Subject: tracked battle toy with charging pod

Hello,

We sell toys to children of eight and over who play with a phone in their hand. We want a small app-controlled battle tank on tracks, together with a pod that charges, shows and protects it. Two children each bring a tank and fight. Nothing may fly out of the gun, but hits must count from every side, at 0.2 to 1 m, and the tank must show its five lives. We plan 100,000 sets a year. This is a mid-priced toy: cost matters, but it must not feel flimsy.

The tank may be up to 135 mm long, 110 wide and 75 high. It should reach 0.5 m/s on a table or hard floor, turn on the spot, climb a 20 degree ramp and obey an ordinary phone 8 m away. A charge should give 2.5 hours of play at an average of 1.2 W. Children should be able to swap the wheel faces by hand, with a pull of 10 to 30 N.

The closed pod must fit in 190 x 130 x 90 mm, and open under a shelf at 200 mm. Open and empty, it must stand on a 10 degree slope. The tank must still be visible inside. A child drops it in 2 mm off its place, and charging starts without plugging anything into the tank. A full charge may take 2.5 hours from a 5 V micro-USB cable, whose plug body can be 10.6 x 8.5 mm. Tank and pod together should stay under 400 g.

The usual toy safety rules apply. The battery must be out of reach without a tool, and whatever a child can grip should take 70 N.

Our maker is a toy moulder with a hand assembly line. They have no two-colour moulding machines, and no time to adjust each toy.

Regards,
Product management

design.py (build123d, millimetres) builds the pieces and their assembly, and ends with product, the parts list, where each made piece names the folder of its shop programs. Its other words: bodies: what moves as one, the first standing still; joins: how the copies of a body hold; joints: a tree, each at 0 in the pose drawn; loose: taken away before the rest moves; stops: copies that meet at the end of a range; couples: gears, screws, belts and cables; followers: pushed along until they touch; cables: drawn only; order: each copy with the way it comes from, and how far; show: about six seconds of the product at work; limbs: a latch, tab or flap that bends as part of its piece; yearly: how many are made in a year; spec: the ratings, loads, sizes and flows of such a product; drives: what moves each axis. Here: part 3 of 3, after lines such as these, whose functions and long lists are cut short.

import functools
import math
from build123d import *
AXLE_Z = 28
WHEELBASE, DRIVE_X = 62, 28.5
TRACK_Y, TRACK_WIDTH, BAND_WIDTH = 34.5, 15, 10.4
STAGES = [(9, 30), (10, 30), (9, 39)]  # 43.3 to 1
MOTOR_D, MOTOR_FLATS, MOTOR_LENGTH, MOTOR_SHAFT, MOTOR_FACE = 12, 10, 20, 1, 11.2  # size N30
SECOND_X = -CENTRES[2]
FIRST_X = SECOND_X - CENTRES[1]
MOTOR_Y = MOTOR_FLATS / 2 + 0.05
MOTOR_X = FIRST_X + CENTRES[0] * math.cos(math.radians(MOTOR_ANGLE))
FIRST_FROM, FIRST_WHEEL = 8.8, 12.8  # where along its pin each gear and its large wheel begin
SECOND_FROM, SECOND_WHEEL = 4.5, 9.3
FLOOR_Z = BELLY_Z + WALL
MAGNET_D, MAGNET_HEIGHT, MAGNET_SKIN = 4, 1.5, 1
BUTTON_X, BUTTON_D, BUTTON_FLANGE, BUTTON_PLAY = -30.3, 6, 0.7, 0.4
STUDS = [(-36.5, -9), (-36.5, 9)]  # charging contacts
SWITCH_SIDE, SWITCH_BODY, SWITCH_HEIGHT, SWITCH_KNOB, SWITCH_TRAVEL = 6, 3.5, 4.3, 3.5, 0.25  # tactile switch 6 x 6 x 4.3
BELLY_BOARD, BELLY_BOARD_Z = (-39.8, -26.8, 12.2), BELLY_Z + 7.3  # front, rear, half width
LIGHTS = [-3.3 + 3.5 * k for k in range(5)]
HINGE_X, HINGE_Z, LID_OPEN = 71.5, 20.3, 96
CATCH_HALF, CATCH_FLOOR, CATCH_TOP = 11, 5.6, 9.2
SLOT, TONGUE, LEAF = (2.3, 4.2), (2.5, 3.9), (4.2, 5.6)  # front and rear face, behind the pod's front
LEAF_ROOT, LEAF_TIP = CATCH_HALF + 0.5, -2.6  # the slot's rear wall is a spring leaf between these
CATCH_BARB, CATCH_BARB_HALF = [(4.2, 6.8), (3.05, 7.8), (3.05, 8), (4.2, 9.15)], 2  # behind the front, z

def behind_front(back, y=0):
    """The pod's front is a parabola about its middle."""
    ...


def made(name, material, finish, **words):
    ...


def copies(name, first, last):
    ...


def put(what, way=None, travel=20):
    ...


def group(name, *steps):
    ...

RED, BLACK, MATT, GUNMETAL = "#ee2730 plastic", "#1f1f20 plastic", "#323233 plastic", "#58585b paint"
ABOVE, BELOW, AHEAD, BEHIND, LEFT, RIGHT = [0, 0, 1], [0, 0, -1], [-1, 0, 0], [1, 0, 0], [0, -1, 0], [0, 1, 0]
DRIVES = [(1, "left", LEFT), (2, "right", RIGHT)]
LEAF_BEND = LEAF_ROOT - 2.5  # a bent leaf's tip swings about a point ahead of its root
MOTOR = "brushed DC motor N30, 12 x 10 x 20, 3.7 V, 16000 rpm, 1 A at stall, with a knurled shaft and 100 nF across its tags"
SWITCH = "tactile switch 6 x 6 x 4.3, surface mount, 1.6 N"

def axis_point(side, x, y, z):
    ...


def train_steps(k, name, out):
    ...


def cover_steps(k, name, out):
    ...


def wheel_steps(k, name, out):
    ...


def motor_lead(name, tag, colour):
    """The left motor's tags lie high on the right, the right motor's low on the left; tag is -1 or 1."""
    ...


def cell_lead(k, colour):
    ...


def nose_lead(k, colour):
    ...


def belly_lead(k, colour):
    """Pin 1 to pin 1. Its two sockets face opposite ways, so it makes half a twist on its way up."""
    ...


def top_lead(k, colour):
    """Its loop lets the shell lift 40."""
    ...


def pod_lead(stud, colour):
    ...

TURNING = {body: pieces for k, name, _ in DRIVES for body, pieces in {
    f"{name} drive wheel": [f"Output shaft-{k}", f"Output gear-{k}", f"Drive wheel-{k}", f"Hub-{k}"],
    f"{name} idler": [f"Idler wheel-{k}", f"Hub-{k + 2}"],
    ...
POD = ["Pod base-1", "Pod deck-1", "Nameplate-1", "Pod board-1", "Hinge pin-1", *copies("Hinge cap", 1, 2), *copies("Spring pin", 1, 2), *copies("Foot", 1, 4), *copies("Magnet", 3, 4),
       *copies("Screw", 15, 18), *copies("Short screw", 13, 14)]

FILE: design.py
HULL = [f"{name}-1" for name in ("Chassis", "Belly board", "Switch", "Cell", "Main board", "Gearbox frame", "Nose bezel", "Reflector", "Nose lens", "Nose board", "Shell", "Left fin", "Right fin",
                                 "Upper deck", "Left side pod", "Right side pod", "Tail wing", "Spine", "Receiver cap", "Light guide", "Top board")]
HULL += [copy for name, count in (("Charging stud", 2), ("Cell pad", 2), ("Magnet", 2), ("Gearbox cover", 2), ("Bush", 4), ("Gear pin", 2), ("Motor", 2), ("Idler axle", 2), ("Track", 2), ("Screw", 14), ("Short screw", 12), ("Long screw", 6))
         for copy in copies(name, 1, count)]

product = {
    "name": "App-controlled tracked battle tank toy with charging pod",
    "yearly": 100000,
    "pieces": {
        **made("Pod base", "ABS", MATT), **made("Pod deck", "ABS", MATT), **made("Lid", "PC", "#353537 plastic"), **made("Hinge cap", "ABS", MATT),
        **made("Nameplate", "PET", "white plastic"), **made("Lid buffer", "rubber EPDM", "#1d5d8c rubber"), **made("Cell pad", "foam", "black foam"),
        **made("Chassis", "ABS", BLACK), **made("Belly button", "ABS", MATT), **made("Charging stud", "brass C260", "gold"),
        **made("Gearbox frame", "ABS", "#b9b9b4 plastic"), **made("Gearbox cover", "ABS", BLACK),
        **made("Pinion", "acetal (POM)", "white plastic"), **made("First gear", "PA6", "#e8dfc4 plastic"), **made("Second gear", "acetal (POM)", "white plastic"), **made("Output gear", "PA6", "#e8dfc4 plastic"),
        **made("Output shaft", "cold-heading steel 42CrMo4", "steel"), **made("Idler axle", "cold-heading steel 42CrMo4", "steel"),  # hardened and tempered to a yield of 900 MPa
        **made("Drive wheel", "acetal (POM)", BLACK), **made("Idler wheel", "acetal (POM)", BLACK), **made("Hub", "ABS", RED), **made("Track", "TPE", "#232324 rubber"),
        **made("Nose bezel", "ABS", RED), **made("Reflector", "ABS", "chrome"), **made("Nose lens", "PC", "clear"),
        **made("Shell", "ABS", RED), **made("Left fin", "ABS", RED), **made("Right fin", "ABS", RED), **made("Upper deck", "ABS", "#2a2a2b plastic"),
        **made("Left side pod", "ABS", GUNMETAL), **made("Right side pod", "ABS", GUNMETAL), **made("Tail wing", "ABS", "#3e3e40 plastic"),
        **made("Spine", "ABS", RED), **made("Receiver cap", "PC", "clear"), **made("Light guide", "PC", "clear"),
        **{name: piece for where in ("Main", "Belly", "Top", "Nose", "Pod") for name, piece in made(f"{where} board", "FR4", "green").items()},
        "Motor": {"bought": MOTOR, "material": "steel", "finish": "zinc steel", "grams": 5.5},
        "Motor rotor": {"bought": MOTOR, "material": "steel", "finish": "copper", "grams": 2.5},
        "Switch": {"bought": SWITCH, "material": "pa6", "finish": "black plastic", "grams": 0.25},
        "Switch knob": {"bought": SWITCH, "material": "pom", "finish": "grey plastic", "grams": 0.03},
        "Cell": {"bought": "lithium polymer pouch cell 902540, 3.7 V, 0.9 Ah, with protection board, thermistor and plug", "material": "foil pouch, lithium polymer", "finish": "silver foil", "grams": 18},
        "Bush": {"bought": "sintered bronze bush 3 x 5 x 4", "material": "sintered bronze", "finish": "bronze", "grams": 0.33},
        "Gear pin": {"bought": "ground steel axle 1.5 x 34", "material": "stainless steel 420", "finish": "steel", "grams": 0.47},
        "Hinge pin": {"bought": "steel axle 3 x 78, knurled to 3.15 at both ends", "material": "stainless steel 420", "finish": "steel", "grams": 4.3},
        "Spring pin": {"bought": "spring-loaded contact pin 2 x 7 with solder cup, stroke 1.5, 0.3 N, 1 A", "material": "brass", "finish": "gold", "grams": 0.1},
        "Magnet": {"bought": f"MAGNET {MAGNET_D}x{MAGNET_HEIGHT}"},
        "Foot": {"bought": "stick-on polyurethane bumper, 8 across and 2.2 high", "material": "polyurethane", "finish": "black rubber", "grams": 0.12},
        "Screw": {"bought": "TAPPING 2x6"}, "Short screw": {"bought": "TAPPING 1.7x5"}, "Long screw": {"bought": "TAPPING 1.7x8"},
    },
    "bodies": {"pod": POD, "lid": ["Lid-1", "Lid buffer-1"], "hull": HULL, "button": ["Belly button-1"], "switch": ["Switch knob-1"], **TURNING},
    "joins": [
        ["Nameplate-1", "Pod deck-1", "glue"], ["Lid buffer-1", "Lid-1", "glue"], ["Receiver cap-1", "Spine-1", "glue"], ["Cell pad-1", "Chassis-1", "glue"], ["Switch-1", "Belly board-1", "solder"],
        *[[copy, "Pod base-1", "glue"] for copy in copies("Foot", 1, 4)],
        *[join for k in (1, 2) for join in (
            [f"Hinge cap-{k}", "Hinge pin-1", "press"], [f"Spring pin-{k}", "Pod deck-1", "press"], [f"Magnet-{k}", "Chassis-1", "glue"], [f"Magnet-{k + 2}", "Pod deck-1", "glue"],
            ["Cell-1", f"Cell pad-{k}", "glue"], [f"Charging stud-{k}", "Belly board-1", "solder"], [f"Bush-{k}", "Gearbox frame-1", "press"], [f"Bush-{k + 2}", f"Gearbox cover-{k}", "press"],
            [f"Pinion-{k}", f"Motor rotor-{k}", "press"], [f"Output gear-{k}", f"Output shaft-{k}", "press"], [f"Drive wheel-{k}", f"Output shaft-{k}", "press"], [f"Idler axle-{k}", "Chassis-1", "press"],
            [f"Hub-{k}", f"Drive wheel-{k}", "snap"], [f"Hub-{k + 2}", f"Idler wheel-{k}", "snap"])],
    ],
    "joints": [
        {"name": "lid", "type": "hinge", "on": "pod", "moves": "lid", "at": [HINGE_X, 0, HINGE_Z], "axis": [0, -1, 0], "range": [0, LID_OPEN]},
        {"name": "undock", "type": "slide", "on": "pod", "moves": "hull", "at": [0, 0, AXLE_Z], "axis": ABOVE, "range": [0, 180], "loose": True},
        {"name": "button", "type": "slide", "on": "hull", "moves": "button", "at": [BUTTON_X, 0, FLOOR_Z], "axis": ABOVE, "range": [0, BUTTON_PLAY + SWITCH_TRAVEL]},
        {"name": "switch", "type": "slide", "on": "hull", "moves": "switch", "at": [BUTTON_X, 0, BELLY_BOARD_Z - SWITCH_BODY], "axis": ABOVE, "range": [0, SWITCH_TRAVEL]},
        *[{"name": f"{name} {part}", "type": "hinge", "on": "hull", "moves": f"{name} {part}", "at": axis_point(k, *place), "axis": [0, -1, 0]} for k, name, _ in DRIVES for part, place in (
            ("drive wheel", (0, 0, TRACK_Y)), ("idler", (-WHEELBASE, 0, TRACK_Y)), ("second gear", (SECOND_X, 0, SECOND_WHEEL)), ("first gear", (FIRST_X, 0, FIRST_WHEEL)), ("rotor", (MOTOR_X, MOTOR_Y, MOTOR_FACE)))],
    ],
    "stops": [{"joint": "lid", "at": 0, "between": ["Lid-1", "Pod base-1"]}, {"joint": "lid", "at": LID_OPEN, "between": ["Lid-1", "Pod base-1"]},
              {"joint": "button", "at": 0, "between": ["Belly button-1", "Chassis-1"]}, {"joint": "switch", "at": SWITCH_TRAVEL, "between": ["Switch knob-1", "Switch-1"]}],
    # The leaf's barb holds the lid shut with about 5 N; the open lid leans past centre on its stops.
    "limbs": [{"name": "catch", "of": "Pod base-1", "box": [[behind_front(CATCH_BARB[1][0] - 0.04), LEAF_TIP - 0.4, CATCH_FLOOR - 0.01], [behind_front(LEAF[1] + 1.2), LEAF_BEND, CATCH_TOP + 0.5]],
               "at": [behind_front(sum(LEAF) / 2, LEAF_BEND), LEAF_BEND, (CATCH_FLOOR + CATCH_TOP) / 2], "axis": ABOVE, "range": [0, 5]}],
    "followers": [{"joint": "catch", "between": ["Pod base-1", "Lid-1"], "toward": -1}, {"joint": "switch", "between": ["Switch knob-1", "Belly button-1"], "toward": -1}],
    "couples": [couple for k, name, _ in DRIVES for couple in (
        {"follows": f"{name} second gear", "drive": f"{name} drive wheel", "ratio": -STAGES[2][1] / STAGES[2][0], "between": [f"Second gear-{k}", f"Output gear-{k}"]},
        {"follows": f"{name} first gear", "drive": f"{name} second gear", "ratio": -STAGES[1][1] / STAGES[1][0], "between": [f"First gear-{k}", f"Second gear-{k}"]},
        {"follows": f"{name} rotor", "drive": f"{name} first gear", "ratio": -STAGES[0][1] / STAGES[0][0], "between": [f"Pinion-{k}", f"First gear-{k}"]},
        {"follows": f"{name} idler", "drive": f"{name} drive wheel", "between": [f"Idler wheel-{k}", f"Drive wheel-{k}"], "belt": f"Track-{k}"})],
    # The motor gives 0.6 mN m for long, and 1.5 at its bridge's limit; the gears pass 70% of it. Running free, 2200 degrees a second are 0.76 m/s of track.
    "drives": [{"joint": f"{name} drive wheel", "by": [f"Motor-{k}", f"Motor rotor-{k}"], "rated": 0.018, "peak": 0.046, "speed": 2200, "brake": False} for k, name, _ in DRIVES],
    # 5 V, 0.6 A: micro-USB socket, 1.1 A fuse (pod board), pod leads, spring pins, studs, MOSFET against wrong polarity (belly board), belly lead, charger (main board).
    # 3.7 V, 2 A at most: cell, cell leads, main board. Each motor hangs on one bridge of the DRV8847, limited to 0.75 A, by a resettable fuse and its motor leads;
    #   the controller reads both shunts, and shuts a bridge off after 0.5 s above 0.4 A in the winding, whatever the duty;
    #   the emitter and the flash (60 mA) on two low-side switches, by the nose lead; the sounder on a third.
    # 3.0 V, 40 mA, from the main board's regulator: the controller, whose pins feed the five lights and the receiver by the top lead; the button, by the belly lead.
    # There are no brakes, encoders or stop button: the controller puts the bridges to sleep without commands, on a stall, on charge, and when the button is held.
    "cables": [
        *[motor_lead(name, tag, colour) for name in ("left motor", "right motor") for tag, colour in ((-1, "black"), (1, "red"))],
        cell_lead(1, "red"), cell_lead(0, "black"), cell_lead(-1, "white"),
        nose_lead(-1, "red"), nose_lead(0, "white"), nose_lead(1, "yellow"),
        belly_lead(-1.5, "black"), belly_lead(-0.5, "blue"), belly_lead(0.5, "black"), belly_lead(1.5, "red"),
        *[top_lead(3.5 - k, colour) for k, colour in enumerate(["black", "red", "white"] + ["green"] * len(LIGHTS))],
        pod_lead(STUDS[0], "red"), pod_lead(STUDS[1], "black"),
    ],
    "order": [
        put("Pod base-1"),
        group("pod deck", put("Pod deck-1"), put(copies("Magnet", 3, 4), BELOW), put(copies("Spring pin", 1, 2), BELOW), put("Pod board-1", BELOW), put(copies("Short screw", 13, 14), BELOW), put("Nameplate-1", ABOVE)),
        put("@pod deck", ABOVE, 40), put(copies("Screw", 15, 18), BELOW), put(copies("Foot", 1, 4), BELOW),
        group("lid", put("Lid-1"), put("Lid buffer-1", AHEAD)), put("@lid", [1, 0, 0.2], 30), group("pin", put("Hinge pin-1"), put("Hinge cap-1", LEFT)), put("@pin", LEFT, 90), put("Hinge cap-2", RIGHT),
        group(
            "tank",
            put("Chassis-1"), put("Belly button-1", ABOVE, 40), put(copies("Magnet", 1, 2), ABOVE, 40),
            group("belly board", put("Belly board-1"), put(["Switch-1", "Switch knob-1"], BELOW), put(copies("Charging stud", 1, 2), BELOW)), put("@belly board", ABOVE, 40), put(copies("Short screw", 1, 2), ABOVE, 30),
            group("gearbox", put("Gearbox frame-1"), *[put(f"Bush-{k}", out) for k, _, out in DRIVES], put(copies("Gear pin", 1, 2), [0, -1, 0], 40),
                  *[step for drive in DRIVES for step in train_steps(*drive)], *[step for drive in DRIVES for step in cover_steps(*drive)]),
            put("@gearbox", ABOVE, 40), put(copies("Screw", 7, 8), BELOW), put("Cell pad-1", ABOVE, 40), group("cell", put("Cell-1"), put("Cell pad-2", BEHIND)), put("@cell", ABOVE, 40),
            put("Main board-1", ABOVE), put(copies("Screw", 9, 10), ABOVE),
            group("nose", put("Nose bezel-1"), put("Reflector-1", BEHIND), put("Nose lens-1", BEHIND), put("Nose board-1", BEHIND), put(copies("Short screw", 3, 4), BEHIND)), put("@nose", ABOVE, 30),
            *[step for drive in DRIVES for step in wheel_steps(*drive)],
            group("shell", put("Shell-1"), put("Upper deck-1", ABOVE), put(["Left side pod-1", "Right side pod-1"], ABOVE), put(copies("Long screw", 1, 4), BELOW, 30), put("Tail wing-1", ABOVE), put(copies("Long screw", 5, 6), BELOW, 30),
                  put(["Left fin-1", "Right fin-1"], ABOVE, 40), put(copies("Short screw", 5, 10), BELOW, 35),
                  group("spine", put("Spine-1"), put("Receiver cap-1", ABOVE)), put("@spine", ABOVE), put("Light guide-1", BELOW, 45), put("Top board-1", BELOW, 35), put(copies("Short screw", 11, 12), BELOW, 35)),
            put("@shell", ABOVE, 45), put(copies("Screw", 11, 14), BELOW, 30)),
        put("@tank", ABOVE, 40),
    ],
    "show": [
        {"move": {"lid": LID_OPEN}, "seconds": 1}, {"move": {"lid": 0}, "seconds": 1}, {"light": True, "seconds": 0.4}, {"move": {"undock": 30}, "seconds": 0.8},
        {"move": {"left drive wheel": 540, "right drive wheel": 540}, "seconds": 1.6}, {"move": {"left drive wheel": 900, "right drive wheel": 180}, "seconds": 1.2}, {"move": {"undock": 0}, "seconds": 0.8},
    ],
    "spec": {"grams": 215 + 160, "volts": 3.7, "watts": 1.2, "run_hours": 2.5, "use": "toy"},
}
